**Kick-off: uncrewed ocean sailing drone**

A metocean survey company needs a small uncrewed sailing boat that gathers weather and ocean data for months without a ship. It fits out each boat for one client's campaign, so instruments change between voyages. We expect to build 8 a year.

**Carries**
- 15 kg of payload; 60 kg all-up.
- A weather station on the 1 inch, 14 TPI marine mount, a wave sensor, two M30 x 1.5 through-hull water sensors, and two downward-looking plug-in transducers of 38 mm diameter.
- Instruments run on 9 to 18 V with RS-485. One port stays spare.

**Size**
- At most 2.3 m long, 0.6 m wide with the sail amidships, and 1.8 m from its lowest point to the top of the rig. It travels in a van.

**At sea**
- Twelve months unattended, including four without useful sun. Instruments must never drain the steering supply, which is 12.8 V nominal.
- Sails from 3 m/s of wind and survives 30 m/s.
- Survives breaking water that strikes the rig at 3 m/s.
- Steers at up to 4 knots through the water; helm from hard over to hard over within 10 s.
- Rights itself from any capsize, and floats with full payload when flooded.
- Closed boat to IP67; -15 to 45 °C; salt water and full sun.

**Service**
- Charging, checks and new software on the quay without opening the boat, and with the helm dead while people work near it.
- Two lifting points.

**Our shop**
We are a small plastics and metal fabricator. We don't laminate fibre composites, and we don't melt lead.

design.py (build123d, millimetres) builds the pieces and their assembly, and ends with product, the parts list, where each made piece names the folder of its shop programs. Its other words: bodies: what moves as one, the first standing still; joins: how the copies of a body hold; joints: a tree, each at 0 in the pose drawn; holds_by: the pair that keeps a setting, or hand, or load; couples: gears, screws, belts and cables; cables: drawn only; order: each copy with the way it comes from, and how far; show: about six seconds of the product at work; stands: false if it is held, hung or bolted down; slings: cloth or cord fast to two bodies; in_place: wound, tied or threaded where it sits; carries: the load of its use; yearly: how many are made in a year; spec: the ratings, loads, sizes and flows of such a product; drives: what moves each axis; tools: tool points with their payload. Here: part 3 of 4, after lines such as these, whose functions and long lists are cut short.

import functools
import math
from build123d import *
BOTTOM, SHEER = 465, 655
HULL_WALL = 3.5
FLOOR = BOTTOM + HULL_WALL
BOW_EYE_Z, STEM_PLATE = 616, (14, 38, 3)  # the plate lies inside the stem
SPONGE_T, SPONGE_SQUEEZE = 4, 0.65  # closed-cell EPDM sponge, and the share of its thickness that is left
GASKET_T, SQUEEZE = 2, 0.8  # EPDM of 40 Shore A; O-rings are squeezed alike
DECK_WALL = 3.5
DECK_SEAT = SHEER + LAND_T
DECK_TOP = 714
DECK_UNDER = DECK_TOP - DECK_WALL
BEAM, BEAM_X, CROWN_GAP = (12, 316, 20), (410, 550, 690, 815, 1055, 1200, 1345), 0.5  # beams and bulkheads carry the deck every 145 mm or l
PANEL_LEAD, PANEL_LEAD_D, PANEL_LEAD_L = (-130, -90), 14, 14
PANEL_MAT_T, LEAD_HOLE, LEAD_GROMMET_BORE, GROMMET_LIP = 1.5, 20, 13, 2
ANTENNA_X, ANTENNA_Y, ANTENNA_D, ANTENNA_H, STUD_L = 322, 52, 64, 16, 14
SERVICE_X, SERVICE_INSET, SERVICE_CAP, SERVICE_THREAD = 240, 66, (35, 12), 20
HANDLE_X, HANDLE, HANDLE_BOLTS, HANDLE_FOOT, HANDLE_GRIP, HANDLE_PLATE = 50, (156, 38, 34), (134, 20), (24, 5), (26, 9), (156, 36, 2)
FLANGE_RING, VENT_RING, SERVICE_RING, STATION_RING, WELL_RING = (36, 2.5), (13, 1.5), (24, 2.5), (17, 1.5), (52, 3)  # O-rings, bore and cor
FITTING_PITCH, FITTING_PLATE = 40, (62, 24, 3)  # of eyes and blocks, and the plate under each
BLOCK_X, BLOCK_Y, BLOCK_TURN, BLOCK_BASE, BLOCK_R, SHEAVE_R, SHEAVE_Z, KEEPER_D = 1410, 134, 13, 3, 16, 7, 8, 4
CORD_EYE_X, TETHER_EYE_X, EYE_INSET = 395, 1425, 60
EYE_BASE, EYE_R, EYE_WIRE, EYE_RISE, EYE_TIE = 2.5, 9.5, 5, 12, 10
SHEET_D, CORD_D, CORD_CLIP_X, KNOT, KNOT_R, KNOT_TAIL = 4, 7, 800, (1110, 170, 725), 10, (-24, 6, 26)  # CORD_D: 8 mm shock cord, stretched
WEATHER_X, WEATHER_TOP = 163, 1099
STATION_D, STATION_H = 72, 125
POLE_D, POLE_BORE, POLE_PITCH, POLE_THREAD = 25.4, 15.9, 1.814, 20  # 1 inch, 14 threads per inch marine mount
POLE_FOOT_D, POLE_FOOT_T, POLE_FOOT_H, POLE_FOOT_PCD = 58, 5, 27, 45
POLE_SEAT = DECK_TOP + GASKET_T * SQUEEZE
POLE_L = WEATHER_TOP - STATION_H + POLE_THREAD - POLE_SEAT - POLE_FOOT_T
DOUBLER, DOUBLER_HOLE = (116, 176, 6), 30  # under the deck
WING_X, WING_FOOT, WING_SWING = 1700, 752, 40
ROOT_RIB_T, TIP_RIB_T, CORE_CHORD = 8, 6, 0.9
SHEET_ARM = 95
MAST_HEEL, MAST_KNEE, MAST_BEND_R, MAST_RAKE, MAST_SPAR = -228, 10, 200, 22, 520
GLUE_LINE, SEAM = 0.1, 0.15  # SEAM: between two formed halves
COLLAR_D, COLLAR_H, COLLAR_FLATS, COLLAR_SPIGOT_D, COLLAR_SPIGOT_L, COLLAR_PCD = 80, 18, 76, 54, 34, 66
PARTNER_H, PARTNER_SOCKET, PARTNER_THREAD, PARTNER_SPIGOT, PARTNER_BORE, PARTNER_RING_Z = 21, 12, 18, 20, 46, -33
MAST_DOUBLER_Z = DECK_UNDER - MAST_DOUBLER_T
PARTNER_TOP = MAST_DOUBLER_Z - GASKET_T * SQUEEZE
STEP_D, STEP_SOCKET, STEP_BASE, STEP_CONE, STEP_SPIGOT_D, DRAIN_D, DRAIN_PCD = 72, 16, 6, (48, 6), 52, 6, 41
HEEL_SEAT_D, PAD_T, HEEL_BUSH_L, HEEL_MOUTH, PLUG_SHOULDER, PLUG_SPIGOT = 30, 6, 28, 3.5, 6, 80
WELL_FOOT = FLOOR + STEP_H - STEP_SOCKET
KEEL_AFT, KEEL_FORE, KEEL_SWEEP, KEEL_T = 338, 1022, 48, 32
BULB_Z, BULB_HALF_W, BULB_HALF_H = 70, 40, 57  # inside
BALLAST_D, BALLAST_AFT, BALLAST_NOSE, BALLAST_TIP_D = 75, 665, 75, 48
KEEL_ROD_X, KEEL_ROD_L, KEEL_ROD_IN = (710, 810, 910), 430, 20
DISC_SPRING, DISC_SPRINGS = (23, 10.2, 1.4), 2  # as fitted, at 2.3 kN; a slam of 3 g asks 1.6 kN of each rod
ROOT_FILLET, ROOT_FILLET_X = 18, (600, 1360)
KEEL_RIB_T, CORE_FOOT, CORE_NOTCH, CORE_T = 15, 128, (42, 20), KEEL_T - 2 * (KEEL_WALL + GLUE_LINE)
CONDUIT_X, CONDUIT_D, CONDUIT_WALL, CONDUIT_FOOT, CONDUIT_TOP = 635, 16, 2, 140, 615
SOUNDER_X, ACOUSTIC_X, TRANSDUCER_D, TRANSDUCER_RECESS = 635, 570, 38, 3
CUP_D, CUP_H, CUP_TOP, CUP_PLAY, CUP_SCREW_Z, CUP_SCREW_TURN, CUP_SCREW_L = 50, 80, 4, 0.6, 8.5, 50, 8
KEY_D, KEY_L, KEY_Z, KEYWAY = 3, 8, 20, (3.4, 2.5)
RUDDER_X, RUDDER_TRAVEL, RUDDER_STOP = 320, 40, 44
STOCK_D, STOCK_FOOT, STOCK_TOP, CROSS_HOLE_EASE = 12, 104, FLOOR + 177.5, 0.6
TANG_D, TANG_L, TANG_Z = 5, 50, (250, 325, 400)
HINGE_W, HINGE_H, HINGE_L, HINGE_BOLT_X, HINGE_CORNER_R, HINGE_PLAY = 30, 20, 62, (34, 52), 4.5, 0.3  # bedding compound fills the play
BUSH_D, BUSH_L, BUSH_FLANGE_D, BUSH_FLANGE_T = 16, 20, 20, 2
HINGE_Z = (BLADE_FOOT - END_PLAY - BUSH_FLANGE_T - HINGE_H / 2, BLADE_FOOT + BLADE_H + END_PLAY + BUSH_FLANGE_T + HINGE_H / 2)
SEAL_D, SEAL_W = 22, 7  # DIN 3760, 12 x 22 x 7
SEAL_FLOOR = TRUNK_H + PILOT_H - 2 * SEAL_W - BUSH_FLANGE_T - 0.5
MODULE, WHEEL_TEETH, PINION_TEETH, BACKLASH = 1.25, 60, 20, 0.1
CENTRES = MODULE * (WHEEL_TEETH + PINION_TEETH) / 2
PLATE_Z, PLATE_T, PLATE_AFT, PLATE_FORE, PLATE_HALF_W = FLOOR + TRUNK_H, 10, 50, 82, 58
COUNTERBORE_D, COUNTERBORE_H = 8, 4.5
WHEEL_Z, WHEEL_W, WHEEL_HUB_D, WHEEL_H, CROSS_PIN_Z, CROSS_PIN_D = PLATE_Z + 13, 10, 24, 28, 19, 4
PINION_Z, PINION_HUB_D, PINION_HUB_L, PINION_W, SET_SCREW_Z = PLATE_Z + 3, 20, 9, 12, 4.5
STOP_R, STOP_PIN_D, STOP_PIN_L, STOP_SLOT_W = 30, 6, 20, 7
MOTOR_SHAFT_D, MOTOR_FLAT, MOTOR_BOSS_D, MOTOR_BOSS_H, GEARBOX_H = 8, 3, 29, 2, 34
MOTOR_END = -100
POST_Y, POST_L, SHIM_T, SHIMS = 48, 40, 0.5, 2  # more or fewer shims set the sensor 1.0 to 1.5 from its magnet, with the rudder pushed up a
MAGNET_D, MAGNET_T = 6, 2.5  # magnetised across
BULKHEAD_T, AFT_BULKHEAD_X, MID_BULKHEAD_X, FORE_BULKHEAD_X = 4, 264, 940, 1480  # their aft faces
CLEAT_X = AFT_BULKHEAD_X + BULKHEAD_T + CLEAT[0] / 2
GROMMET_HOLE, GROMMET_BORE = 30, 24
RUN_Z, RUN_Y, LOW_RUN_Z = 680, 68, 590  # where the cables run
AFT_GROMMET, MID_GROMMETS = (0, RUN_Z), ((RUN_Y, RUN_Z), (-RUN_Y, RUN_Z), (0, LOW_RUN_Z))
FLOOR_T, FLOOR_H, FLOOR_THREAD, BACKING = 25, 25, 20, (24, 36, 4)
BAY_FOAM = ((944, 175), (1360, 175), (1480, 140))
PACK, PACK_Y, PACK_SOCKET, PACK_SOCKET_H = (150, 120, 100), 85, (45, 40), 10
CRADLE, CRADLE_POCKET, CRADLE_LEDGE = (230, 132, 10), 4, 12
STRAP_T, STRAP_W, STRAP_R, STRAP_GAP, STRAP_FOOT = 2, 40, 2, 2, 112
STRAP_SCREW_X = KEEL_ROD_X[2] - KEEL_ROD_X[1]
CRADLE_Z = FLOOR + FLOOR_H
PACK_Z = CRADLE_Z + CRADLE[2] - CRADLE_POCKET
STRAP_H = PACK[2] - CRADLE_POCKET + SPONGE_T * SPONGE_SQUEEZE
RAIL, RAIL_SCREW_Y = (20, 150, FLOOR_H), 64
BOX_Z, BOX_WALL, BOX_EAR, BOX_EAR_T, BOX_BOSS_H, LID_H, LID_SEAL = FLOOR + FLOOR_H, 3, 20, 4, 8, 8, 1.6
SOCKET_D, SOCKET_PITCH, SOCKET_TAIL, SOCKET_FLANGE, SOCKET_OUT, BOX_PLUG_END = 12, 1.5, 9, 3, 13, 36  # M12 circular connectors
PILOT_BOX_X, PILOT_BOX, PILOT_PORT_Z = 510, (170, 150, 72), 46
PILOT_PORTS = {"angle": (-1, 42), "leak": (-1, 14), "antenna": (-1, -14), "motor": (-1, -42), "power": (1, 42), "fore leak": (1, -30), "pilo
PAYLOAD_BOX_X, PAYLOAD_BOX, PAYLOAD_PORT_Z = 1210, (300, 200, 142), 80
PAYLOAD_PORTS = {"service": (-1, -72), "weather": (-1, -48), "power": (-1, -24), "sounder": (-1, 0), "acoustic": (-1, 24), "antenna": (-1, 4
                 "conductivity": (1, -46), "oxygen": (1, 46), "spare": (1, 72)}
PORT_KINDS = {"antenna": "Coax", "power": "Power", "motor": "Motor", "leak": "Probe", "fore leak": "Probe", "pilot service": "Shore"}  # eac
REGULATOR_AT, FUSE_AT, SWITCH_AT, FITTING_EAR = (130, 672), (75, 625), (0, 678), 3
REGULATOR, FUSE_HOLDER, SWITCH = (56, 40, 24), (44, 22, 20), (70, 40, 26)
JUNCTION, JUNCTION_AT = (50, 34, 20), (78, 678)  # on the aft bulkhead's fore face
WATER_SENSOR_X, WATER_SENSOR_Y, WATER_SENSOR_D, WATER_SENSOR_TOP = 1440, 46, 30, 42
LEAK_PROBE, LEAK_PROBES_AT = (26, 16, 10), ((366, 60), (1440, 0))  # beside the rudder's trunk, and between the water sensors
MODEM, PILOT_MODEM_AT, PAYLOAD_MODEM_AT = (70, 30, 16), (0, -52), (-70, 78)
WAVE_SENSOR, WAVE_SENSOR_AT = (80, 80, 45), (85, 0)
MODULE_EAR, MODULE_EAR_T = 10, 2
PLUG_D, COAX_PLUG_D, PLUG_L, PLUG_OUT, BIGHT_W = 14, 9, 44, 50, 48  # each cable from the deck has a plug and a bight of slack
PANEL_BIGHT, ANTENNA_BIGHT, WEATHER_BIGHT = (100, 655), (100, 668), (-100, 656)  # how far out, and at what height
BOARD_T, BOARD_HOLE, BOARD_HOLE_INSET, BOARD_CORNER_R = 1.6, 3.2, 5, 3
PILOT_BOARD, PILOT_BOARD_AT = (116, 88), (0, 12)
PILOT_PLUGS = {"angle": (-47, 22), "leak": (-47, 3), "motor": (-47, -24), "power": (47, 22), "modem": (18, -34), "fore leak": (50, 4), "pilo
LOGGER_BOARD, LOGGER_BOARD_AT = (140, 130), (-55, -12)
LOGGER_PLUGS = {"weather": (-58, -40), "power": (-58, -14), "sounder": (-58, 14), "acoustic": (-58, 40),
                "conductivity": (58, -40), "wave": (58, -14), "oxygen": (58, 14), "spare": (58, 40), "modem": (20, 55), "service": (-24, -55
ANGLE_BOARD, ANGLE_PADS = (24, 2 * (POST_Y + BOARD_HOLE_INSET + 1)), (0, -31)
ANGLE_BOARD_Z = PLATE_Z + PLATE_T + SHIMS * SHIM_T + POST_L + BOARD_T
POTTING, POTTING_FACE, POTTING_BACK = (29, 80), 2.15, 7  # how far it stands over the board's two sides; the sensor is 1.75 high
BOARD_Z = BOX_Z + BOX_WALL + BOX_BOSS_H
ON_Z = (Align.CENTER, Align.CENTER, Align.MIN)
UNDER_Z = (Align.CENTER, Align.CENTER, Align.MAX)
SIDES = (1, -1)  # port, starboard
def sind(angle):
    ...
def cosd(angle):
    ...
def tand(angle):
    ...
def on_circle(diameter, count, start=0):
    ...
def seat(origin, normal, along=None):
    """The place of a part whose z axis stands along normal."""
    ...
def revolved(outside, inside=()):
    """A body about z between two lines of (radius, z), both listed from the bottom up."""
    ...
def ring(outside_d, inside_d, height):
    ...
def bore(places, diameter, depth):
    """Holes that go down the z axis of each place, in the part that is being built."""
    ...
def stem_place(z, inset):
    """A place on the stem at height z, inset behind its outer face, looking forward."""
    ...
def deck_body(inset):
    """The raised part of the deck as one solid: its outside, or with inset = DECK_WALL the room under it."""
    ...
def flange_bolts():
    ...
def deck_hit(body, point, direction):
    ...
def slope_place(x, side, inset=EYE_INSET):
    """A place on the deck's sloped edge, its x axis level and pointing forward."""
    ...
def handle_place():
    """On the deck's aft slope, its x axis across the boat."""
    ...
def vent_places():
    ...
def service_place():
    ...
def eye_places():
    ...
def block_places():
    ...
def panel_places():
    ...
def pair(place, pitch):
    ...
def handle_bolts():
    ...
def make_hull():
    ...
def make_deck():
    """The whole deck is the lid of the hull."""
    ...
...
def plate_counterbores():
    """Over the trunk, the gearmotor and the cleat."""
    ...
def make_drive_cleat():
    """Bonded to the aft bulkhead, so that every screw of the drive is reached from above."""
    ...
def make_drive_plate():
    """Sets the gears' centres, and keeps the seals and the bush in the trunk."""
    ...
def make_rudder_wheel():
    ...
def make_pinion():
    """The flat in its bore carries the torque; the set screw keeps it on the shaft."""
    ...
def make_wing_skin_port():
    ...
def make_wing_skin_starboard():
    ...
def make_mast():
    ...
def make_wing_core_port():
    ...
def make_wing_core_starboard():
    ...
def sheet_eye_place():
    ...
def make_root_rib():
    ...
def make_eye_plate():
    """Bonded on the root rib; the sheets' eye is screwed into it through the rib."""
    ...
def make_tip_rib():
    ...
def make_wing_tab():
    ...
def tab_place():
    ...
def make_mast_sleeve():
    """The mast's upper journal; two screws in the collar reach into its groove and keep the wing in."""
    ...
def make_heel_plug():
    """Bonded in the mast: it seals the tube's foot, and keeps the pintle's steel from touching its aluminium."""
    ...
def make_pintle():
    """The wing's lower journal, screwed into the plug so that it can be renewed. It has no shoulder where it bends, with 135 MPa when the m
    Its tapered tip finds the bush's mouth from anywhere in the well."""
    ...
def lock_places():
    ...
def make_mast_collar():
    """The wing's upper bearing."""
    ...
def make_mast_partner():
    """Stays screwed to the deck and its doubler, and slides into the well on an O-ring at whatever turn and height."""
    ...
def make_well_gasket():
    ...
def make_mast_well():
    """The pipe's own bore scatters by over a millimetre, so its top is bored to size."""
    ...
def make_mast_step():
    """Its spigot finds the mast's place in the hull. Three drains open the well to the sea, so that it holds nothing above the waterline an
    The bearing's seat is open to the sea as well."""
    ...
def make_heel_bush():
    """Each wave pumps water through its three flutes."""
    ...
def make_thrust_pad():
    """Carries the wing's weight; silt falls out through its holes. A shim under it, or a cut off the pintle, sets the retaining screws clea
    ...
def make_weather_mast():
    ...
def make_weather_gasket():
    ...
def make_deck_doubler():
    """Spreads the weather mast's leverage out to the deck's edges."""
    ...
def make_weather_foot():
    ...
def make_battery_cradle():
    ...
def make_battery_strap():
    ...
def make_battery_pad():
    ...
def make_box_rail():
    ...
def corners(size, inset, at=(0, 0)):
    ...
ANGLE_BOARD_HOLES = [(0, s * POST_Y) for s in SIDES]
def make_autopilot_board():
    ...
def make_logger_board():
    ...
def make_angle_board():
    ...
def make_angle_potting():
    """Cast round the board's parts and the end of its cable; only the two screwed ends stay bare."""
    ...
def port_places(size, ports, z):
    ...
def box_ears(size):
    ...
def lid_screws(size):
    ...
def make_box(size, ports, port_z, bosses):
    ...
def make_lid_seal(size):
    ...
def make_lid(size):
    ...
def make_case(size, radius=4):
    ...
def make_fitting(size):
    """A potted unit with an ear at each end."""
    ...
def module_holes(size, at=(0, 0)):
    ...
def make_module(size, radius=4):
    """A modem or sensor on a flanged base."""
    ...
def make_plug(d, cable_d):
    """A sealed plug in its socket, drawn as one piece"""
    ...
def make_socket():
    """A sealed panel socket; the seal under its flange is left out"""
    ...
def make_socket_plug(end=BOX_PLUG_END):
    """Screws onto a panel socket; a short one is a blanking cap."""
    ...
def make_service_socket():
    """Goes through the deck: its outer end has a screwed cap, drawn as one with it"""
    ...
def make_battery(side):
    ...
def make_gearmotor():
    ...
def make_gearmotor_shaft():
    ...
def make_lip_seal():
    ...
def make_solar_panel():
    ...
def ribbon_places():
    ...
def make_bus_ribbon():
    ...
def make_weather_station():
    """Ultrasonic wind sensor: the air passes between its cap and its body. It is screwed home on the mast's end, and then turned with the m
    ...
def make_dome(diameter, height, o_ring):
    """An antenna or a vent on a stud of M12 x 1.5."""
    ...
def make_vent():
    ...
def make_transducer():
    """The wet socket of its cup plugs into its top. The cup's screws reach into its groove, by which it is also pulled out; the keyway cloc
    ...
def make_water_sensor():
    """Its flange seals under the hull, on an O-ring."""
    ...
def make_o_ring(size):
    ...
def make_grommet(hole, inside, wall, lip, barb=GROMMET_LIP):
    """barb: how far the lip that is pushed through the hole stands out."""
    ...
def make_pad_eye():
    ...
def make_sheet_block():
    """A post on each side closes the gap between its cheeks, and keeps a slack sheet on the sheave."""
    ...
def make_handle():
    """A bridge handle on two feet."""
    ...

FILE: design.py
def make_bow_eye():
    with BuildPart() as eye:
        add(revolved([(4, -20), (4, 0), (8, 0), (8, 3), (4.5, 7)]))
        with Locations((0, 0, 21)):
            Torus(14, 4, rotation=(0, 90, 0))
    return eye.part


# ---------------------------------------------------------------- sheets and cords
def wing_place():
    return Location((WING_X, 0, WING_FOOT), (0, 0, -WING_SWING))


def rope(diameter, leg, way, bend, doubled=False):
    """A rope that is spliced round the leg of an eye, or doubled round it, and runs on through the points of way."""
    loop_r = (EYE_WIRE + diameter) / 2
    heading = (leg.inverse() * Pos(way[0])).position
    heading = Vector(heading.X, heading.Y, 0).normalized()
    start, lead = ((leg * Pos(heading * reach)).position for reach in (loop_r + 0.5, loop_r + 10))
    with BuildPart() as line:
        with BuildLine() as path:
            FilletPolyline(start, lead, *way, radius=bend)
        with BuildSketch(Plane(start, x_dir=Plane(leg).z_dir.cross(lead - start), z_dir=lead - start)):
            with Locations(*(pair(Pos(), diameter - 0.6) if doubled else [Pos()])):
                Circle(diameter / 2 - 0.1)
        sweep(path=path.wire())
        with Locations(leg):
            Torus(loop_r, diameter / 2)
    return line.part


SLACK = ((1596, 56, 732), (1574, 14, 716), (1516, 80, 716), (1450, 122, 721))


def knot_at(side):
    return Vector(KNOT[0], side * KNOT[1], KNOT[2])


def over_deck(x, side, inset, lift):
    return (slope_place(x, side, inset) * Pos(0, 0, lift)).position


def make_sheet(side):
    """From the wing's eye round a block to its knot on the cord."""
    leg = wing_place() * sheet_eye_place() * Pos(side * EYE_R, 0, EYE_TIE)
    turn = (BLOCK_X + 2.5, side * (BLOCK_Y + SHEAVE_R + SHEET_D / 2 + 0.1), DECK_TOP + SHEAVE_Z)
    with BuildPart() as sheet:
        add(rope(SHEET_D, leg, [*(SLACK if side > 0 else ()), turn, knot_at(side)], SHEAVE_R + SHEET_D / 2))
        with Locations(knot_at(side)):
            Sphere(KNOT_R)
        add(make_cord(side), mode=Mode.SUBTRACT)
        add(make_tether(side), mode=Mode.SUBTRACT)
    return sheet.part


@functools.cache
def make_cord(side):
    """The rig's spring, stretched by 30% to 340 N. Above that pull on the sheet it gives at 0.8 N/mm: the wing eases in a gust, and a gybe of 60 J ends at 460 N."""
    leg, knot = slope_place(CORD_EYE_X, side) * Pos(EYE_R, 0, EYE_TIE), knot_at(side)
    way = [over_deck(x, side, inset, CORD_D + 1) for x, inset in ((600, 68), (CORD_CLIP_X - 20, 76), (CORD_CLIP_X + 20, 76))]
    with BuildPart() as cord:
        add(rope(CORD_D, leg, [*way, knot - (40, 0, 0), knot - (2, 0, 0)], 30, doubled=True))
        with Locations(seat((way[1] + way[2]) / 2, (1, 0, 0))):
            Cylinder(CORD_D + 0.5, 8)
    return cord.part


@functools.cache
def make_tether(side):
    """Holds the knot forward against the cord, so that the wing swings freely up to its sheet; its length sets how far."""
    leg, knot = slope_place(TETHER_EYE_X, side) * Pos(-EYE_R, 0, EYE_TIE), knot_at(side)
    return rope(SHEET_D, leg, [over_deck(1290, side, 76, 2 * SHEET_D), knot + (24, side * 6, -1), knot + (4, side * 3, 3), knot + Vector(KNOT_TAIL[0], side * KNOT_TAIL[1], KNOT_TAIL[2])], 8)


# ---------------------------------------------------------------- standard parts
def make_button_screw(d, length):
    """ISO 7380."""
    with BuildPart() as screw:
        with BuildSketch(Plane.XZ):
            with BuildLine():
                Polyline((0.38 * d, 0.55 * d), (0, 0.55 * d), (0, -length), (d / 2, -length), (d / 2, 0), (0.95 * d, 0), (0.95 * d, 0.08 * d))
                RadiusArc((0.95 * d, 0.08 * d), (0.38 * d, 0.55 * d), -d)
            make_face()
        revolve(axis=Axis.Z)
        with BuildSketch(Plane.XY.offset(0.55 * d)):
            RegularPolygon(0.31 * d, 6, major_radius=False)
        extrude(amount=-0.35 * d, mode=Mode.SUBTRACT)
    return screw.part


def make_cap_screw(d, length):
    """ISO 4762."""
    with BuildPart() as screw:
        add(revolved(shank(d, -length, 0) + shank(1.5 * d + 1, 0, d, 0, 0.1 * d)))
        with BuildSketch(Plane.XY.offset(d)):
            RegularPolygon((d - 1) / 2, 6, major_radius=False)
        extrude(amount=-d / 2, mode=Mode.SUBTRACT)
    return screw.part


def make_nut(d, flats, height, collar=0):
    with BuildPart() as nut:
        with BuildSketch():
            RegularPolygon(flats / 2, 6, major_radius=False)
        extrude(amount=height)
        if collar:
            Cylinder(0.46 * flats, height + collar, align=ON_Z)
        bore([(0, 0, height + collar)], d, height + collar)
    return nut.part


def make_flange_nut(d, flats, height, collar):
    with BuildPart() as nut:
        add(make_nut(d, flats, height, collar))
        add(ring(2.4 * d, d, 0.2 * d))
    return nut.part


def make_pin(d, length):
    return revolved(shank(d, 0, length, 0.1 * d, 0.1 * d))


def make_rod(d, length):
    return revolved(shank(d, -length, 0))


def make_spacer():
    with BuildPart() as spacer:
        with BuildSketch():
            RegularPolygon(2.75, 6, major_radius=False)
        extrude(amount=POST_L)
        Cylinder(1.5, 6, align=UNDER_Z)
        bore([(0, 0, POST_L)], 3, 8)
    return spacer.part


def make_flange_screw(d, length):
    """ISO 7380-2."""
    with BuildPart() as screw:
        add(make_button_screw(d, length))
        Cylinder(1.175 * d, 0.18 * d, align=ON_Z)
    return screw.part


# ================================================================ where the pieces stand
HERE = Location()
FLIP = Rot(180, 0, 0)
WING = wing_place()
RUDDER = Pos(RUDDER_X, 0, 0)
DRIVE = Pos(RUDDER_X, 0, PLATE_Z)
MOTOR = DRIVE * Pos(CENTRES, 0, 0)
PINION = Location((RUDDER_X + CENTRES, 0, PINION_Z), (0, 0, 180 / PINION_TEETH))
COLLAR = Pos(WING_X, 0, DECK_TOP)
ANGLE_SENSOR = Pos(RUDDER_X, 0, ANGLE_BOARD_Z) * FLIP
PILOT, PAYLOAD = Pos(PILOT_BOX_X, 0, BOX_Z), Pos(PAYLOAD_BOX_X, 0, BOX_Z)
BOXES = ((PILOT, PILOT_BOX), (PAYLOAD, PAYLOAD_BOX))
PILOT_BOSSES = corners(PILOT_BOARD, BOARD_HOLE_INSET, PILOT_BOARD_AT)
LOGGER_BOSSES = corners(LOGGER_BOARD, BOARD_HOLE_INSET, LOGGER_BOARD_AT)
PILOT_MODULE_BOSSES = module_holes(MODEM, PILOT_MODEM_AT)
PAYLOAD_MODULE_BOSSES = module_holes(MODEM, PAYLOAD_MODEM_AT) + module_holes(WAVE_SENSOR, WAVE_SENSOR_AT)
PORTS = [*((name, PILOT * place) for name, place in zip(PILOT_PORTS, port_places(PILOT_BOX, PILOT_PORTS, PILOT_PORT_Z))),
         *((name, PAYLOAD * place) for name, place in zip(PAYLOAD_PORTS, port_places(PAYLOAD_BOX, PAYLOAD_PORTS, PAYLOAD_PORT_Z)))]

MAST_SOCKET = Pos(WEATHER_X, 0, POLE_SEAT) * FLIP
SERVICE_PLUG = service_place() * Pos(0, 0, SOCKET_FLANGE - STUD_L) * FLIP
CUPS = [Pos(x, 0, 0) for x in (SOUNDER_X, ACOUSTIC_X)]
LEADS = [(place * Pos(*PANEL_LEAD, -PANEL_LEAD_L)).position for place in panel_places()]
ANTENNA_LEADS = [Vector(ANTENNA_X, s * ANTENNA_Y, DECK_TOP - STUD_L) for s in SIDES]
WEATHER_LEAD = Vector(WEATHER_X, 0, WEATHER_TOP - STATION_H + POLE_THREAD)
CRADLES = [Pos(KEEL_ROD_X[1], s * PACK_Y, CRADLE_Z) for s in SIDES]
WATER_SENSORS = [Pos(WATER_SENSOR_X, s * WATER_SENSOR_Y, BOTTOM) for s in SIDES]
ANTENNAS = [Pos(ANTENNA_X, s * ANTENNA_Y, DECK_TOP) for s in SIDES]
WASHER_T, FOOT_WASHER_T, WAVE_WASHER_T, SEALING_WASHER_T = 0.8, 1, 0.5, 1


def plate_depth(place, size):
    """How far under a fitting its flat plate lies: its edges touch the deck's curve, and sealant fills the rest."""
    spots = [place * Pos(a * size[0] / 2, b * size[1] / 2) for a in (-1, 0, 1) for b in (-1, 0, 1)]
    return max((deck_hit(deck_body(DECK_WALL), p.position, -Plane(place).z_dir)[0] - p.position).length for p in spots) + 0.02


def backed_fittings():
    """(place, the fitting's base, its bolts, its plate's size, its plate's depth) of the eyes, the blocks and the handle."""
    bolts = [p.position for p in pair(HERE, FITTING_PITCH)]
    fittings = [*((place, EYE_BASE, bolts, FITTING_PLATE) for place in eye_places()), *((place, BLOCK_BASE, bolts, FITTING_PLATE) for place in block_places()),
                (handle_place(), HANDLE_FOOT[1], handle_bolts(), HANDLE_PLATE)]
    return [(*fitting, plate_depth(fitting[0], fitting[3])) for fitting in fittings]


def through_bolts():
    """(where the head's side ends, grip) of the bolts through the backed fittings, the weather mast's foot, and the bulkheads."""
    backed = [(place * Pos(spot) * Pos(0, 0, base), base + depth + size[2]) for place, base, bolts, size, depth in backed_fittings() for spot in bolts]
    foot = [(Pos(WEATHER_X + x, y, POLE_SEAT + POLE_FOOT_T), POLE_SEAT + POLE_FOOT_T - DECK_UNDER + DOUBLER[2]) for x, y in on_circle(POLE_FOOT_PCD, 3)]
    return backed, foot, [(p * Pos(0, 0, FITTING_EAR), FITTING_EAR + BULKHEAD_T) for p in (*fitting_bolts(), *junction_bolts(), *payload_switch_bolts())]


def ports(*names, but=False):
    return [place for name, place in PORTS if (name in names) != but]


def behind(place, depth):
    return place * Pos(0, 0, -depth) * FLIP


def plug_place(lead, bight):
    """On the outward leg of a cable's bight."""
    return seat((lead.X, lead.Y + math.copysign(PLUG_OUT, lead.Y), bight[1]), (0, 1, 0))


if __name__ == "__main__":
    m3_washer, m4_washer, m5_washer, m5_wave_washer = ring(7, 3.2, SHIM_T), ring(9, 4.3, WASHER_T), ring(10, 5.3, FOOT_WASHER_T), ring(10, 5.3, WAVE_WASHER_T)
    m4_nut, m5_nut, keel_nut, deck_nut = make_nut(4, 7, 3.2, 1.8), make_nut(5, 8, 4.7, 1.5), make_nut(10, 16, 8.4, 3), make_flange_nut(4, 7, 4, 2)
    deck_bolt, lid_screw, bulkhead_bolt = make_flange_screw(4, 20), make_button_screw(4, 20), make_button_screw(4, 16)
    box_screw, fitting_bolt, strap_screw, foot_bolt, collar_screw = (make_button_screw(5, length) for length in (16, 20, 25, 30, 55))
    board_screw, cap_screw, lock_screw, hinge_bolt = make_cap_screw(3, 8), make_cap_screw(4, 16), make_cap_screw(5, 16), make_cap_screw(5, 40)
    keel_rod, disc_spring, cup_screw, tang = make_rod(10, KEEL_ROD_L), ring(*DISC_SPRING), make_rod(5, CUP_SCREW_L), make_pin(TANG_D, TANG_L)
    cup_key, mast_frame = make_pin(KEY_D, KEY_L), make_mast_frame()
    stud_nut, sensor_nut, socket_nut, socket, socket_plug = make_nut(12, 18, 6), make_nut(WATER_SENSOR_D, 38, 10), make_nut(SOCKET_D, 17, 5), make_socket(), make_socket_plug()
    keel_floor, backing_plate, root_fillet, cup, box_rail = make_keel_floor(), make_backing_plate(), make_root_fillet(), make_transducer_cup(), make_box_rail()
    hinge, bush, lip_seal, spacer = make_rudder_hinge(), make_rudder_bush(), make_lip_seal(), make_spacer()
    cradle, strap, battery_pad, o_ring, vent_ring = make_battery_cradle(), make_battery_strap(), make_battery_pad(), make_o_ring(FLANGE_RING), make_o_ring(VENT_RING)
    grommet, lead_grommet = make_grommet(GROMMET_HOLE, GROMMET_BORE, BULKHEAD_T, 2), make_grommet(LEAD_HOLE, LEAD_GROMMET_BORE, DECK_WALL, PANEL_MAT_T, barb=1)
    panel, panel_mat, ribbon, antenna, vent = make_solar_panel(), make_panel_mat(), make_bus_ribbon(), make_dome(ANTENNA_D, ANTENNA_H, FLANGE_RING), make_vent()
    pad_eye, block, fitting_plate, deck_beam = make_pad_eye(), make_sheet_block(), make_fitting_plate(), make_deck_beam()
    regulator, fuse_holder, main_switch, leak_probe = make_fitting(REGULATOR), make_fitting(FUSE_HOLDER), make_fitting(SWITCH), make_case(LEAK_PROBE, 2)
    (on_deck, on_foot, on_bulkhead), fittings = through_bolts(), [place for place, _ in fitting_places()]
    plates = [behind(place, depth) for place, *_, depth in backed_fittings()]
    sealing_washer, sealed = ring(10, 5, SEALING_WASHER_T), SQUEEZE * SEALING_WASHER_T
    flange = [Pos(x, y, DECK_SEAT + DECK_WALL) for x, y in flange_bolts()]
    flange_grip = DECK_SEAT + DECK_WALL - SHEER + HULL_WALL
    hinge_seats = [seat((x, HINGE_W / 2, z), (0, 1, 0)) for x, z in hinge_bolts()]
    bow_eye = stem_place(BOW_EYE_Z, 0)
    assembly = Compound(children=[
        HERE * make_hull(),  # Hull-1
        HERE * make_deck(),  # Deck-1
        *[Pos(x, 0, DECK_UNDER) * deck_beam for x in BEAM_X],  # Deck beam
        Pos(WEATHER_X, 0, DECK_UNDER - DOUBLER[2]) * make_deck_doubler(),  # Deck doubler-1
        Pos(WING_X, 0, MAST_DOUBLER_Z) * make_mast_doubler(),  # Mast doubler-1
        *[place * mast_frame for place in mast_frame_places()],  # Mast frame
        Pos(0, 0, SHEER) * make_deck_land(),  # Deck land-1
        Pos(0, 0, (SHEER + DECK_SEAT - SPONGE_T) / 2) * make_deck_gasket(),  # Deck gasket-1
        *[place * deck_bolt for place in flange],  # Deck bolt
        *[behind(place, flange_grip) * deck_nut for place in flange],  # Deck nut
        HERE * make_aft_bulkhead(),  # Aft bulkhead-1
        HERE * make_mid_bulkhead(),  # Mid bulkhead-1
        HERE * make_fore_bulkhead(),  # Fore bulkhead-1
        *[seat((x, y, z), (1, 0, 0)) * grommet for x, (y, z) in ((AFT_BULKHEAD_X, AFT_GROMMET), *((MID_BULKHEAD_X, g) for g in MID_GROMMETS))],  # Grommet
        HERE * make_bow_foam(),  # Bow foam-1
        HERE * make_stern_foam(),  # Stern foam-1
        HERE * make_side_foam(1),  # Side foam port-1
        HERE * make_side_foam(-1),  # Side foam starboard-1
        HERE * make_side_foam(1, BAY_FOAM),  # Bay foam port-1
        HERE * make_side_foam(-1, BAY_FOAM),  # Bay foam starboard-1
        bow_eye * make_bow_eye(),  # Bow eye-1
        behind(bow_eye, HULL_WALL) * make_stem_plate(),  # Stem plate-1
        behind(bow_eye, HULL_WALL + STEM_PLATE[2]) * make_nut(8, 13, 6.8, 2.4),  # Bow nut-1

        HERE * make_keel_shell_port(),  # Keel shell port-1
        HERE * make_keel_shell_starboard(),  # Keel shell starboard-1
        HERE * make_keel_rib(),  # Keel rib-1
        KEEL_POST * make_keel_post(),  # Keel post-1
        LEADING_EDGE.location * make_keel_stem(),  # Keel stem-1
        HERE * make_keel_core(),  # Keel core-1
        ballast_place() * make_ballast(),  # Ballast-1
        HERE * make_ballast_bed(),  # Ballast bed-1
        *[Pos(x, 0, BULB_Z + BALLAST_D / 2 - KEEL_ROD_IN + KEEL_ROD_L) * keel_rod for x in KEEL_ROD_X],  # Keel rod
        *[Pos(x, 0, FLOOR) * keel_floor for x in KEEL_ROD_X],  # Keel floor
        *[Pos(x, 0, CRADLE_Z) * backing_plate for x in KEEL_ROD_X],  # Backing plate
        *[Pos(x, 0, BOTTOM - KEEL_RIB_T) * FLIP * Rot(0, 0, 90) * backing_plate for x in KEEL_ROD_X],  # Backing plate
        *[Pos(x, 0, BOTTOM - KEEL_RIB_T - BACKING[2]) * FLIP * keel_nut for x in KEEL_ROD_X],  # Rib nut
        *[Pos(x, 0, CRADLE_Z + BACKING[2] + k * DISC_SPRING[2]) * disc_spring for k in range(DISC_SPRINGS) for x in KEEL_ROD_X],  # Disc spring
        *[Pos(x, 0, CRADLE_Z + BACKING[2] + DISC_SPRINGS * DISC_SPRING[2]) * keel_nut for x in KEEL_ROD_X],  # Keel nut
        *[Location((sum(ROOT_FILLET_X) / 2, s * (KEEL_T / 2 + GLUE_LINE), BOTTOM - GLUE_LINE), (0, 0, 90 - s * 90)) * root_fillet for s in SIDES],  # Root fillet
        Pos(CONDUIT_X, 0, CONDUIT_FOOT) * make_conduit(),  # Conduit-1
        *[place * cup for place in CUPS],  # Transducer cup
        *[place * Pos(0, 0, CUP_H - CUP_TOP) * FLIP * socket for place in CUPS],  # Wet socket
        *[place * Pos(0, 0, CUP_H) * socket_nut for place in CUPS],  # Wet socket nut
        *[behind(place * CUP_KEY, 0) * cup_key for place in CUPS],  # Cup key
        CUPS[0] * make_transducer(),  # Echo sounder-1
        CUPS[1] * make_transducer(),  # Acoustic modem-1
        *[place * spot * cup_screw for place in CUPS for spot in cup_screws()],  # Cup screw

        RUDDER * make_rudder_half_port(),  # Rudder half port-1
        RUDDER * make_rudder_half_starboard(),  # Rudder half starboard-1
        RUDDER * make_rudder_stock(),  # Rudder stock-1
        *[RUDDER * seat((STOCK_D / 2, 0, z), (-1, 0, 0)) * tang for z in TANG_Z],  # Tang
        *[RUDDER * Pos(0, 0, z) * hinge for z in HINGE_Z],  # Rudder hinge
        RUDDER * Pos(0, 0, HINGE_Z[0] + HINGE_H / 2) * bush,  # Rudder bush-1
        RUDDER * Pos(0, 0, HINGE_Z[1] - HINGE_H / 2) * FLIP * bush,  # Rudder bush-2
        RUDDER * Pos(0, 0, FLOOR + SEAL_FLOOR) * bush,  # Rudder bush-3
        *[place * hinge_bolt for place in hinge_seats],  # Hinge bolt
        *[behind(place, HINGE_W) * m5_nut for place in hinge_seats],  # Hinge nut
        RUDDER * Pos(0, 0, FLOOR) * make_rudder_trunk(),  # Rudder trunk-1
        *[RUDDER * Pos(0, 0, FLOOR + SEAL_FLOOR + BUSH_FLANGE_T + k * SEAL_W) * lip_seal for k in (0, 1)],  # Lip seal
        DRIVE * make_drive_plate(),  # Drive plate-1
        *[DRIVE * Pos(x, y, PLATE_T - COUNTERBORE_H) * cap_screw for x, y in plate_counterbores()],  # Drive screw
        Pos(CLEAT_X, 0, PLATE_Z) * make_drive_cleat(),  # Drive cleat-1
        MOTOR * make_gearmotor(),  # Rudder gearmotor-1
        PINION * Pos(0, 0, PLATE_Z - PINION_Z) * make_gearmotor_shaft(),  # Gearmotor shaft-1
        PINION * make_pinion(),  # Pinion-1
        PINION * seat((MOTOR_FLAT - 0.02 + 6, 0, SET_SCREW_Z), (1, 0, 0)) * make_rod(4, 6),  # Set screw-1
        RUDDER * Pos(0, 0, WHEEL_Z) * make_rudder_wheel(),  # Rudder wheel-1
        RUDDER * seat((WHEEL_HUB_D / 2, 0, WHEEL_Z + CROSS_PIN_Z), (-1, 0, 0)) * make_pin(CROSS_PIN_D, WHEEL_HUB_D),  # Cross pin-1
        RUDDER * Pos(-STOP_R, 0, WHEEL_Z + WHEEL_W - STOP_PIN_L) * make_pin(STOP_PIN_D, STOP_PIN_L),  # Stop pin-1
        RUDDER * Pos(0, 0, STOCK_TOP - MAGNET_T) * revolved(shank(MAGNET_D, 0, MAGNET_T)),  # Encoder magnet-1
        *[DRIVE * Pos(x, y, PLATE_T + k * SHIM_T) * m3_washer for k in range(SHIMS) for x, y in ANGLE_BOARD_HOLES],  # Shim
        *[DRIVE * Pos(x, y, PLATE_T + SHIMS * SHIM_T) * spacer for x, y in ANGLE_BOARD_HOLES],  # Spacer
        ANGLE_SENSOR * make_angle_board(),  # Rudder encoder board-1
        ANGLE_SENSOR * make_angle_potting(),  # Encoder potting-1
        *[Pos(RUDDER_X + x, y, ANGLE_BOARD_Z) * board_screw for x, y in ANGLE_BOARD_HOLES],  # Board screw

        WING * make_wing_skin_port(),  # Wing skin port-1
        WING * make_wing_skin_starboard(),  # Wing skin starboard-1
        WING * make_wing_core_port(),  # Wing core port-1
        WING * make_wing_core_starboard(),  # Wing core starboard-1
        WING * make_root_rib(),  # Root rib-1
        WING * make_tip_rib(),  # Tip rib-1
        WING * tab_place() * make_wing_tab(),  # Wing tab-1
        WING * make_mast(),  # Mast-1
        WING * make_mast_sleeve(),  # Mast sleeve-1
        WING * Pos(0, 0, MAST_HEEL) * make_heel_plug(),  # Heel plug-1
        WING * Pos(0, 0, MAST_HEEL) * make_pintle(),  # Pintle-1
        *[place * pad_eye for place in (*eye_places(), WING * sheet_eye_place())],  # Pad eye
        WING * Pos(-SHEET_ARM, 0, ROOT_RIB_T) * make_eye_plate(),  # Eye plate-1
        *[WING * place * Pos(0, 0, EYE_BASE) * fitting_bolt for place in pair(sheet_eye_place(), FITTING_PITCH)],  # Eye screw
        COLLAR * make_mast_collar(),  # Mast collar-1
        *[COLLAR * Pos(x, y, COLLAR_H) * m5_wave_washer for x, y in on_circle(COLLAR_PCD, 4)],  # Collar spring washer
        *[COLLAR * Pos(x, y, COLLAR_H + WAVE_WASHER_T) * collar_screw for x, y in on_circle(COLLAR_PCD, 4)],  # Collar screw
        *[COLLAR * place * lock_screw for place in lock_places()],  # Retaining screw
        Pos(WING_X, 0, (PARTNER_TOP + MAST_DOUBLER_Z - GASKET_T) / 2) * make_well_gasket(),  # Well gasket-1
        Pos(WING_X, 0, PARTNER_TOP) * make_mast_partner(),  # Mast partner-1
        Pos(WING_X, 0, PARTNER_TOP + PARTNER_RING_Z) * make_o_ring(WELL_RING),  # Well O-ring-1
        Pos(WING_X, 0, WELL_FOOT) * make_mast_well(),  # Mast well-1
        Pos(WING_X, 0, FLOOR) * make_mast_step(),  # Mast step-1
        Pos(WING_X, 0, FLOOR + STEP_BASE) * make_thrust_pad(),  # Thrust pad-1
        Pos(WING_X, 0, FLOOR + STEP_BASE + PAD_T) * make_heel_bush(),  # Heel bush-1
        *[place * block for place in block_places()],  # Sheet block
        HERE * make_sheet(1),  # Port sheet-1
        HERE * make_sheet(-1),  # Starboard sheet-1
        HERE * make_cord(1),  # Port cord-1
        HERE * make_cord(-1),  # Starboard cord-1
        HERE * make_tether(1),  # Port tether-1
        HERE * make_tether(-1),  # Starboard tether-1

        *[place * Pos(0, 0, -PANEL_MAT_T) * panel_mat for place in panel_places()],  # Panel mat
        *[Pos(lead.X, lead.Y, DECK_UNDER) * lead_grommet for lead in LEADS],  # Lead grommet
        *[place * panel for place in panel_places()],  # Solar panel
        *[place * spot * ribbon for place in panel_places() for spot in ribbon_places()],  # Bus ribbon
        *[place * antenna for place in ANTENNAS],  # Antenna
        *[place * Pos(0, 0, SQUEEZE * FLANGE_RING[1] / 2) * o_ring for place in ANTENNAS],  # Antenna O-ring
        *[place * vent for place in vent_places()],  # Vent
        *[place * Pos(0, 0, SQUEEZE * VENT_RING[1] / 2) * vent_ring for place in vent_places()],  # Vent O-ring
        *[behind(place, plate_depth(place, (20, 20))) * stud_nut for place in (*ANTENNAS, *vent_places())],  # Stud nut
        service_place() * make_service_socket(),  # Service socket-1
        service_place() * Pos(0, 0, SQUEEZE * SERVICE_RING[1] / 2) * make_o_ring(SERVICE_RING),  # Service O-ring-1
        behind(service_place(), plate_depth(service_place(), (26, 26))) * make_nut(SERVICE_THREAD, 24, 6),  # Service nut-1
        SERVICE_PLUG * socket_plug,  # Service plug-1
        handle_place() * make_handle(),  # Handle-1
        plates[-1] * make_handle_plate(),  # Handle plate-1
        *[place * fitting_plate for place in plates[:-1]],  # Fitting plate
        Pos(WEATHER_X, 0, (DECK_TOP + POLE_SEAT - GASKET_T) / 2) * make_weather_gasket(),  # Weather mast gasket-1
        Pos(WEATHER_X, 0, POLE_SEAT) * make_weather_foot(),  # Weather mast foot-1
        Pos(WEATHER_X, 0, POLE_SEAT + POLE_FOOT_T) * make_weather_mast(),  # Weather mast-1
        Pos(WEATHER_X, 0, POLE_SEAT + POLE_FOOT_T + POLE_L + SQUEEZE * STATION_RING[1] / 2) * make_o_ring(STATION_RING),  # Station O-ring-1
        Pos(WEATHER_X, 0, WEATHER_TOP - STATION_H) * make_weather_station(),  # Weather station-1
        *[place * Pos(0, 0, (sealed - SEALING_WASHER_T) / 2) * sealing_washer for place, grip in on_deck + on_foot],  # Sealing washer
        *[place * Pos(0, 0, sealed) * fitting_bolt for place, grip in on_deck],  # Fitting bolt
        *[behind(place, grip) * m5_nut for place, grip in on_deck],  # Fitting nut
        *[place * Pos(0, 0, sealed) * foot_bolt for place, grip in on_foot],  # Foot bolt
        *[behind(place, grip) * m5_washer for place, grip in on_foot],  # Foot washer
        *[behind(place, grip + FOOT_WASHER_T) * m5_nut for place, grip in on_foot],  # Foot nut

        *[place * cradle for place in CRADLES],  # Battery cradle
        Pos(KEEL_ROD_X[1], PACK_Y, PACK_Z) * make_battery(1),  # Autopilot battery-1
        Pos(KEEL_ROD_X[1], -PACK_Y, PACK_Z) * make_battery(-1),  # Payload battery-1
        *[place * Pos(0, 0, CRADLE[2] + STRAP_H - SPONGE_T) * battery_pad for place in CRADLES],  # Battery pad
        *[place * Pos(0, 0, CRADLE[2]) * strap for place in CRADLES],  # Battery strap
        *[place * Pos(s * STRAP_SCREW_X, 0, CRADLE[2] + STRAP_T) * strap_screw for place in CRADLES for s in SIDES],  # Strap screw
        fittings[0] * regulator,  # Autopilot regulator-1
        fittings[1] * regulator,  # Payload regulator-1
        *[place * fuse_holder for place in fittings[2:4]],  # Fuse holder
        *[place * main_switch for place in (fittings[4], payload_switch_place())],  # Main switch
        junction_place() * make_fitting(JUNCTION),  # Service junction-1
        *[place * bulkhead_bolt for place, grip in on_bulkhead],  # Bulkhead bolt
        *[behind(place, grip) * m4_washer for place, grip in on_bulkhead],  # Bulkhead washer
        *[behind(place, grip + WASHER_T) * m4_nut for place, grip in on_bulkhead],  # Bulkhead nut
        *[PILOT * Pos(s * (PILOT_BOX[0] + BOX_EAR) / 2, 0, -RAIL[2]) * box_rail for s in SIDES],  # Box rail
        Pos(payload_floor_x(-1), 0, FLOOR) * make_payload_floor_aft(),  # Payload floor aft-1
        Pos(payload_floor_x(1), 0, FLOOR) * make_payload_floor_fore(),  # Payload floor fore-1
        PILOT * make_box(PILOT_BOX, PILOT_PORTS, PILOT_PORT_Z, PILOT_BOSSES + PILOT_MODULE_BOSSES),  # Autopilot box-1
        PAYLOAD * make_box(PAYLOAD_BOX, PAYLOAD_PORTS, PAYLOAD_PORT_Z, LOGGER_BOSSES + PAYLOAD_MODULE_BOSSES),  # Payload box-1
        *[place * Pos(x, y, BOX_EAR_T) * box_screw for place, size in BOXES for x, y in box_ears(size)],  # Box screw
        *[place * socket for place in ports(*PORT_KINDS, but=True)],  # Box socket
        *[place * socket for place in ports("antenna")],  # Coax socket
        *[place * socket for place in ports("power")],  # Power socket
        *[place * socket for place in ports("motor")],  # Motor socket
        *[place * socket for place in ports("leak", "fore leak")],  # Probe socket
        *[place * socket for place in ports("pilot service")],  # Shore socket
        *[behind(place, BOX_WALL) * socket_nut for name, place in PORTS],  # Socket nut
        *[place * socket_plug for place in ports(*PORT_KINDS, "spare", but=True)],  # Box plug
        *[place * socket_plug for place in ports("antenna")],  # Coax plug
        *[place * socket_plug for place in ports("power")],  # Power plug
        *[place * socket_plug for place in ports("motor")],  # Motor plug
        *[place * socket_plug for place in ports("leak", "fore leak")],  # Probe plug
        *[place * socket_plug for place in ports("pilot service")],  # Shore plug
        ports("spare")[0] * make_socket_plug(SOCKET_OUT + 3),  # Socket cap-1

        *[plug_place(lead, PANEL_BIGHT) * make_plug(PLUG_D, 4) for lead in LEADS],  # Panel plug
        *[plug_place(lead, ANTENNA_BIGHT) * make_plug(COAX_PLUG_D, 3.5) for lead in ANTENNA_LEADS],  # Antenna plug
        MAST_SOCKET * socket,  # Mast socket-1
        MAST_SOCKET * socket_plug,  # Weather plug-1
        Pos(PILOT_BOX_X + PILOT_BOARD_AT[0], PILOT_BOARD_AT[1], BOARD_Z) * make_autopilot_board(),  # Autopilot board-1
        Pos(PAYLOAD_BOX_X + LOGGER_BOARD_AT[0], LOGGER_BOARD_AT[1], BOARD_Z) * make_logger_board(),  # Logger board-1
        *[Pos(PILOT_BOX_X + x, y, BOARD_Z + BOARD_T) * board_screw for x, y in PILOT_BOSSES],  # Board screw
        *[Pos(PAYLOAD_BOX_X + x, y, BOARD_Z + BOARD_T) * board_screw for x, y in LOGGER_BOSSES],  # Board screw
        PILOT * Pos(*PILOT_MODEM_AT, BOX_WALL + BOX_BOSS_H) * make_module(MODEM),  # Satellite modem-1
        PAYLOAD * Pos(*PAYLOAD_MODEM_AT, BOX_WALL + BOX_BOSS_H) * make_module(MODEM),  # Payload modem-1
        PAYLOAD * Pos(*WAVE_SENSOR_AT, BOX_WALL + BOX_BOSS_H) * make_module(WAVE_SENSOR, 8),  # Wave sensor-1
        *[Pos(PILOT_BOX_X + x, y, BOARD_Z + MODULE_EAR_T) * board_screw for x, y in PILOT_MODULE_BOSSES],  # Module screw
        *[Pos(PAYLOAD_BOX_X + x, y, BOARD_Z + MODULE_EAR_T) * board_screw for x, y in PAYLOAD_MODULE_BOSSES],  # Module screw
        PILOT * Pos(0, 0, PILOT_BOX[2]) * make_lid_seal(PILOT_BOX),  # Autopilot lid seal-1
        PAYLOAD * Pos(0, 0, PAYLOAD_BOX[2]) * make_lid_seal(PAYLOAD_BOX),  # Payload lid seal-1
        PILOT * Pos(0, 0, PILOT_BOX[2] + LID_SEAL) * make_lid(PILOT_BOX),  # Autopilot lid-1
        PAYLOAD * Pos(0, 0, PAYLOAD_BOX[2] + LID_SEAL) * make_lid(PAYLOAD_BOX),  # Payload lid-1
        *[place * Pos(x, y, size[2] + LID_SEAL + LID_H) * lid_screw for place, size in BOXES for x, y in lid_screws(size)],  # Lid screw
        *[Pos(x, y, FLOOR) * leak_probe for x, y in LEAK_PROBES_AT],  # Leak probe
        WATER_SENSORS[0] * make_water_sensor(),  # Oxygen sensor-1
        WATER_SENSORS[1] * make_water_sensor(),  # Conductivity sensor-1
        *[place * Pos(0, 0, -SQUEEZE * FLANGE_RING[1] / 2) * o_ring for place in WATER_SENSORS],  # Sensor O-ring
        *[place * Pos(0, 0, HULL_WALL) * sensor_nut for place in WATER_SENSORS],  # Sensor nut
    ])


# ================================================================ the product
def made(name, material, finish, **more):
    return {name: {"folder": name.lower().replace(" ", "_"), "material": material, "finish": finish, **more}}


def unit(name, sold_as, finish, grams, **more):
    return {name: {"bought": sold_as, "finish": finish, "grams": grams, **more}}


def stainless(names):
    return {name: {"bought": size, "material": STAINLESS, "finish": "stainless steel"} for name, size in names.items()}


def thread(d, pitch, place, length, male=False):
    return {"male": male, "d": d, "pitch": pitch, "from": list(place.position), "to": list((place * Pos(0, 0, -length)).position)}


def box_threads(size, ports, port_z, bosses):
    return [*(thread(SOCKET_D, SOCKET_PITCH, place, BOX_WALL) for place in port_places(size, ports, port_z)),
            *(thread(4, 0.7, Pos(x, y, size[2]), 14) for x, y in lid_screws(size)),
            *(thread(3, 0.5, Pos(x, y, BOX_WALL + BOX_BOSS_H), BOX_BOSS_H + 0.5) for x, y in bosses)]


def copies(name, last, first=1):
    return [f"{name}-{k}" for k in range(first, last + 1)]


def joined(how, first, *others):
    return [[first, other, how] for other in others]


def put(what, way, travel):
    return {"put": [what] if isinstance(what, str) else what, "from": list(way), "travel": travel}


def normal_of(place):
    return list((place * Pos(0, 0, 1)).position - place.position)


def bolted(kind, numbers, way, travel):
    back = [-v for v in way]
    return [put([f"{kind} {part}-{k}" for k in numbers], side, travel) for part, side in (("bolt", way), ("washer", back), ("nut", back))]


def bolted_to_deck(fitting, plate, numbers, way):
    back = [-v for v in way]
    return [put(fitting, way, 20), put([f"Sealing washer-{k}" for k in numbers], way, 25), put([f"Fitting bolt-{k}" for k in numbers], way, 25),
            put(plate, back, 15), put([f"Fitting nut-{k}" for k in numbers], back, 15)]


def port_copies(kinds):
    """For each port of the boxes, the name of its copy; kinds: the piece for a port's name, and under None the usual one."""
    names = [kinds.get(name, kinds[None]) for name, _ in PORTS]
    return [f"{name}-{names[:k + 1].count(name)}" for k, name in enumerate(names)]


def port_steps(names, box, way, travel):
    """Puts one piece on each port of a box (0 or 1), from outside (way = 1) or inside (-1)."""
    mine = list(zip(names, PORTS))[len(PILOT_PORTS):] if box else list(zip(names, PORTS))[:len(PILOT_PORTS)]
    return [put([name for name, (_, place) in mine if normal_of(place)[0] * wall > 0], (way * wall, 0, 0), travel) for wall in SIDES]


def poured(*names):
    return [{"put": [name], "in_place": "poured"} for name in names]


STAINLESS, ALUMINIUM, ACETAL = "stainless steel 316", "aluminium 6061-T6", "acetal (POM)"
BLACK, WHITE, BLUE, GREY, FOAM = "#141414 plastic", "white plastic", "#1b2a78 plastic", "grey plastic", "#e3d9a8 plastic"
UP, DOWN, FORE, AFT, PORT, STARBOARD = (0, 0, 1), (0, 0, -1), (1, 0, 0), (-1, 0, 0), (0, 1, 0), (0, -1, 0)
WING_PORT, WING_STARBOARD = ((s * sind(WING_SWING), s * cosd(WING_SWING), 0) for s in SIDES)
DECK_BOLTS = len(flange_bolts())
GEARMOTOR = "sealed worm gear motor IP67 12 V 8 W, 290:1, 7 rpm, 2 N m, self-locking, with suppression capacitors"
PU_FOAM, PU_RESIN = "two-part polyurethane foaming resin, closed-cell, 35 kg/m3, poured", "two-part polyurethane potting resin, poured"
BED_RESIN = "two-part polyurethane casting resin, rigid and slow-curing, poured"
SOLAR = "semi-flexible solar panel 18 V 10 W"
# M12 codings to IEC 61076-2: no plug fits a socket of another kind. The keys inside the shells are left out
CODINGS = {"Box": "A-coded, 4 poles, 4 A", "Power": "T-coded, 4 poles, 12 A", "Motor": "L-coded, 4 poles, 16 A", "Probe": "D-coded, 4 poles, 4 A", "Shore": "B-coded, 5 poles, 4 A"}
KEYED_SOCKET, KEYED_PLUG = "keyed panel socket M12 IP68, %s, with leads", "keyed plug M12 IP68, %s"
LOCK_NUT, LOCK_NUT_THREAD = "plastic lock nut M12 x 1.5", [thread(SOCKET_D, SOCKET_PITCH, Pos(0, 0, 5), 5)]
STUD = [thread(12, 1.5, HERE, STUD_L, True)]
FOAMS = ["Bow foam-1", "Stern foam-1", "Side foam port-1", "Side foam starboard-1", "Bay foam port-1", "Bay foam starboard-1"]
SOCKET_THREADS = [thread(SOCKET_D, SOCKET_PITCH, HERE, SOCKET_TAIL, True), thread(SOCKET_D, 1, Pos(0, 0, SOCKET_OUT), SOCKET_OUT - SOCKET_FLANGE, True)]
PLUG_THREAD = [thread(SOCKET_D, 1, Pos(0, 0, SOCKET_OUT), SOCKET_OUT - SOCKET_FLANGE - 1)]
SOCKETS, SOCKET_NUTS = port_copies({None: "Box socket", **{port: f"{kind} socket" for port, kind in PORT_KINDS.items()}}), port_copies({None: "Socket nut"})
BOX_PLUGS = port_copies({None: "Box plug", "spare": "Socket cap", **{port: f"{kind} plug" for port, kind in PORT_KINDS.items()}})
SENSOR_THREAD = [thread(WATER_SENSOR_D, 1.5, Pos(0, 0, WATER_SENSOR_TOP - 12), WATER_SENSOR_TOP - 12, True)]


def cable(d, finish, *way):
    """A cable along straight runs, bent at each corner to a little over three diameters."""
    way = [Vector(p) for p in way]
    through = [(way[0], way[1] - way[0])]
    for before, corner, after in zip(way, way[1:], way[2:]):
        come, go = (corner - before).normalized(), (after - corner).normalized()
        lead = 3.3 * d * tand(come.get_angle(go) / 2)
        through += [(corner - come * lead, come), (corner + go * lead, go)]
    through.append((way[-1], way[-1] - way[-2]))
    return {"d": d, "finish": finish, "through": [["hull", list(p), list(heading.normalized())] for p, heading in through]}


def up_to_port(centre_x, size, port_z, port):
    """The last run of a cable, to the back of its plug."""
    wall, y = port
    return [(centre_x + wall * (size[0] / 2 + BOX_PLUG_END + out), y, BOX_Z + port_z) for out in (22, 0)]


def on_from_port(centre_x, size, port_z, port, end, finish):
    """A socket's own lead, inside the box and down to end."""
    (wall, y), z = port, BOX_Z + port_z
    return cable(3.5, finish, *((centre_x + wall * (size[0] / 2 - SOCKET_TAIL - reach), y, z) for reach in (0, 9)), (end[0], end[1], z - 3), end)


def plug(centre_x, board_at, spot):
    return (centre_x + board_at[0] + spot[0], board_at[1] + spot[1], BOARD_Z + BOARD_T + 5)


def to_pilot(name):
    return up_to_port(PILOT_BOX_X, PILOT_BOX, PILOT_PORT_Z, PILOT_PORTS[name])


def to_payload(name):
    return up_to_port(PAYLOAD_BOX_X, PAYLOAD_BOX, PAYLOAD_PORT_Z, PAYLOAD_PORTS[name])


def loop_over(start, end):
    top = max(start[2], end[2]) + 22
    return [start, (start[0], start[1], top), (end[0], end[1], top), end]


def through_bulkhead(y, z):
    return [(MID_BULKHEAD_X - 45, y, z), (MID_BULKHEAD_X + 35, y, z)]


def from_deck(d, finish, lead, bight, ahead, *way):
    """A deck fitting's lead to its plug, and the cable on from the socket, in a bight: with this slack the deck lifts 250 mm, and is unplugged."""
    down, plug_end, socket_end, out = (Vector(lead.X, lead.Y + math.copysign(y, lead.Y), bight[1]) for y in (0, PLUG_OUT - 2, PLUG_OUT + 2, bight[0]))
    return [cable(d, finish, lead, down, plug_end), cable(d, finish, socket_end, out, out + (ahead, 0, 0), *way)]


def battery_leads(s, *to_switch):
    """Pack to fuse, and behind the fuse to regulator and switch, on one side of the boat."""
    x, y, z = KEEL_ROD_X[1] + PACK_SOCKET[0], s * (PACK_Y + PACK_SOCKET[1]), PACK_Z + PACK[2] + PACK_SOCKET_H
    middle_x, loop_x, (fuse_y, fuse_z), half = MID_BULKHEAD_X - 13, MID_BULKHEAD_X - 55, FUSE_AT, FUSE_HOLDER[0] / 2
    charge = (s * (REGULATOR_AT[0] + 15), REGULATOR_AT[1] - 10)
    return [cable(5, RED, (x, y, z), (x, y, z + 29), (middle_x, y + s * 15, fuse_z), (middle_x, s * (fuse_y + half), fuse_z)),
            cable(5, RED, (MID_BULKHEAD_X - REGULATOR[2], *charge), (loop_x, *charge), (loop_x, s * (fuse_y - 13), fuse_z), (MID_BULKHEAD_X - FUSE_HOLDER[2], s * (fuse_y - 13), fuse_z)),
            cable(5, RED, (middle_x, s * (fuse_y - half), fuse_z), *to_switch)]


RED, SIGNAL, COAX = "#b02020 plastic", "dark grey plastic", "black rubber"
PILOT_PLUG = {name: plug(PILOT_BOX_X, PILOT_BOARD_AT, spot) for name, spot in PILOT_PLUGS.items()}
LOGGER_PLUG = {name: plug(PAYLOAD_BOX_X, LOGGER_BOARD_AT, spot) for name, spot in LOGGER_PLUGS.items()}
MODEM_TOP, PORT_Z = BOARD_Z + MODEM[2], BOX_Z + PILOT_PORT_Z
PILOT_PLUG["antenna"] = (PILOT_BOX_X - 12, PILOT_MODEM_AT[1], MODEM_TOP)
LOGGER_PLUG["antenna"] = (PAYLOAD_BOX_X + PAYLOAD_MODEM_AT[0] - 20, PAYLOAD_MODEM_AT[1], MODEM_TOP)
LEAD_FINISH = {"power": RED, "motor": RED, "antenna": COAX}
MOTOR_LEAD = (RUDDER_X + CENTRES + 8, MOTOR_END, PLATE_Z - GEARBOX_H / 2 - 1)
ANGLE_LEAD = (RUDDER_X + POTTING[0] / 2, -ANGLE_PADS[1], ANGLE_BOARD_Z + POTTING_BACK / 2)
SWITCH_X, PAYLOAD_SWITCH_X, INLET_Y, INLET_Z = MID_BULKHEAD_X - SWITCH[2], FORE_BULKHEAD_X - SWITCH[2], REGULATOR_AT[0] - 18, RUN_Z + 2
(SOUNDER_LEAD, ACOUSTIC_LEAD), (AFT_PROBE, FORE_PROBE) = wet_leads(), LEAK_PROBES_AT
JUNCTION_X, JUNCTION_Y, SHORE_Z, SHORE_Y, SERVICE_Z = AFT_BULKHEAD_X + BULKHEAD_T + JUNCTION[2], JUNCTION_AT[0], RUN_Z + 6, REGULATOR_AT[0] - 2, 630

# Rails:
#   Solar, 18 V: the aft section (0.55 A) feeds the port regulator, the other two (1.1 A) the starboard one. Each regulator charges through its pack's fuse.
#   Autopilot, 12.8 V, 5 A fuse: port pack, fuse holder, main switch, autopilot board J1. The board makes 3.3 V (30 mA) and 5 V (2 A).
#     Encoder and 5 V converter are off between fixes, so it draws an estimated 45 mW on average: seven months in the dark.
#     The boat is steered from fix to fix by its track over the ground; the free wing and the rudder's angle hold the course between them.
#   Payload, 14.4 V, 5 A fuse: starboard pack, fuse holder, main switch, logger board J1. The board makes 3.3 V (60 mA).
# Loads, each on one cable with both poles, and each cable on a keyed plug at its box; on each box and each board, like plugs have like pins:
#   Rudder motor, 0.7 A running, limited to 2 A: bridge U3 of the autopilot board, J2. The worm is its brake.
#   Rudder encoder: switched 3.3 V and I2C, J3. Leak probes: J4 and J6.
#   Satellite modem, 1.5 A in bursts of 8 ms: 5 V and serial, J5, and a coaxial cable to the starboard antenna.
#   Weather station, echo sounder, acoustic modem, conductivity, wave and oxygen sensors, payload modem and one spare: switched 14.4 V and RS-485, logger board J2 to J9.
#     These instruments are 12 V types that take 9 to 18 V; the full pack gives 16.8. The two modems send in turn, with 1.4 and 0.6 A, behind fuses of 2 A.
#   Service socket, 8 poles, to the junction on the aft bulkhead: two for 20 V, two for its return, and an RS-485 pair for each board (autopilot J7, logger J10).
#     The junction feeds each regulator's input through a diode of its own, so both packs charge with both main switches off, at 2 A in 10 and 14 hours, and the socket is dead at sea.
#     The 20 V also run the autopilot's controller alone, so it is checked and reflashed with the deck on and the rudder drive dead.
#   The payload modem has the port antenna, and gives the logger its position. Each rail has a main switch of its own, worked by a magnet held on the deck.
#   The autopilot's, on the mid bulkhead, is the stop: it cuts the rudder drive. The payload's is on the fore bulkhead, so the logger can run while the helm is dead.
CABLES = [
    *(run for lead, s in zip(LEADS, SIDES)
      for run in from_deck(4, RED, lead, PANEL_BIGHT, BIGHT_W, *((x, s * INLET_Y, INLET_Z) for x in (lead.X + BIGHT_W, MID_BULKHEAD_X - REGULATOR[2])))),
    *from_deck(4, RED, LEADS[2], PANEL_BIGHT, -BIGHT_W, (LEADS[2].X - BIGHT_W, -RUN_Y - 5, INLET_Z), (MID_BULKHEAD_X - 17, -RUN_Y - 5, INLET_Z),
               (MID_BULKHEAD_X - 17, REGULATOR[0] / 2 - REGULATOR_AT[0], INLET_Z)),
    *battery_leads(1, *((MID_BULKHEAD_X - 13, 22, z) for z in (FUSE_AT[1], SWITCH_AT[1] - SWITCH[1] / 2))),
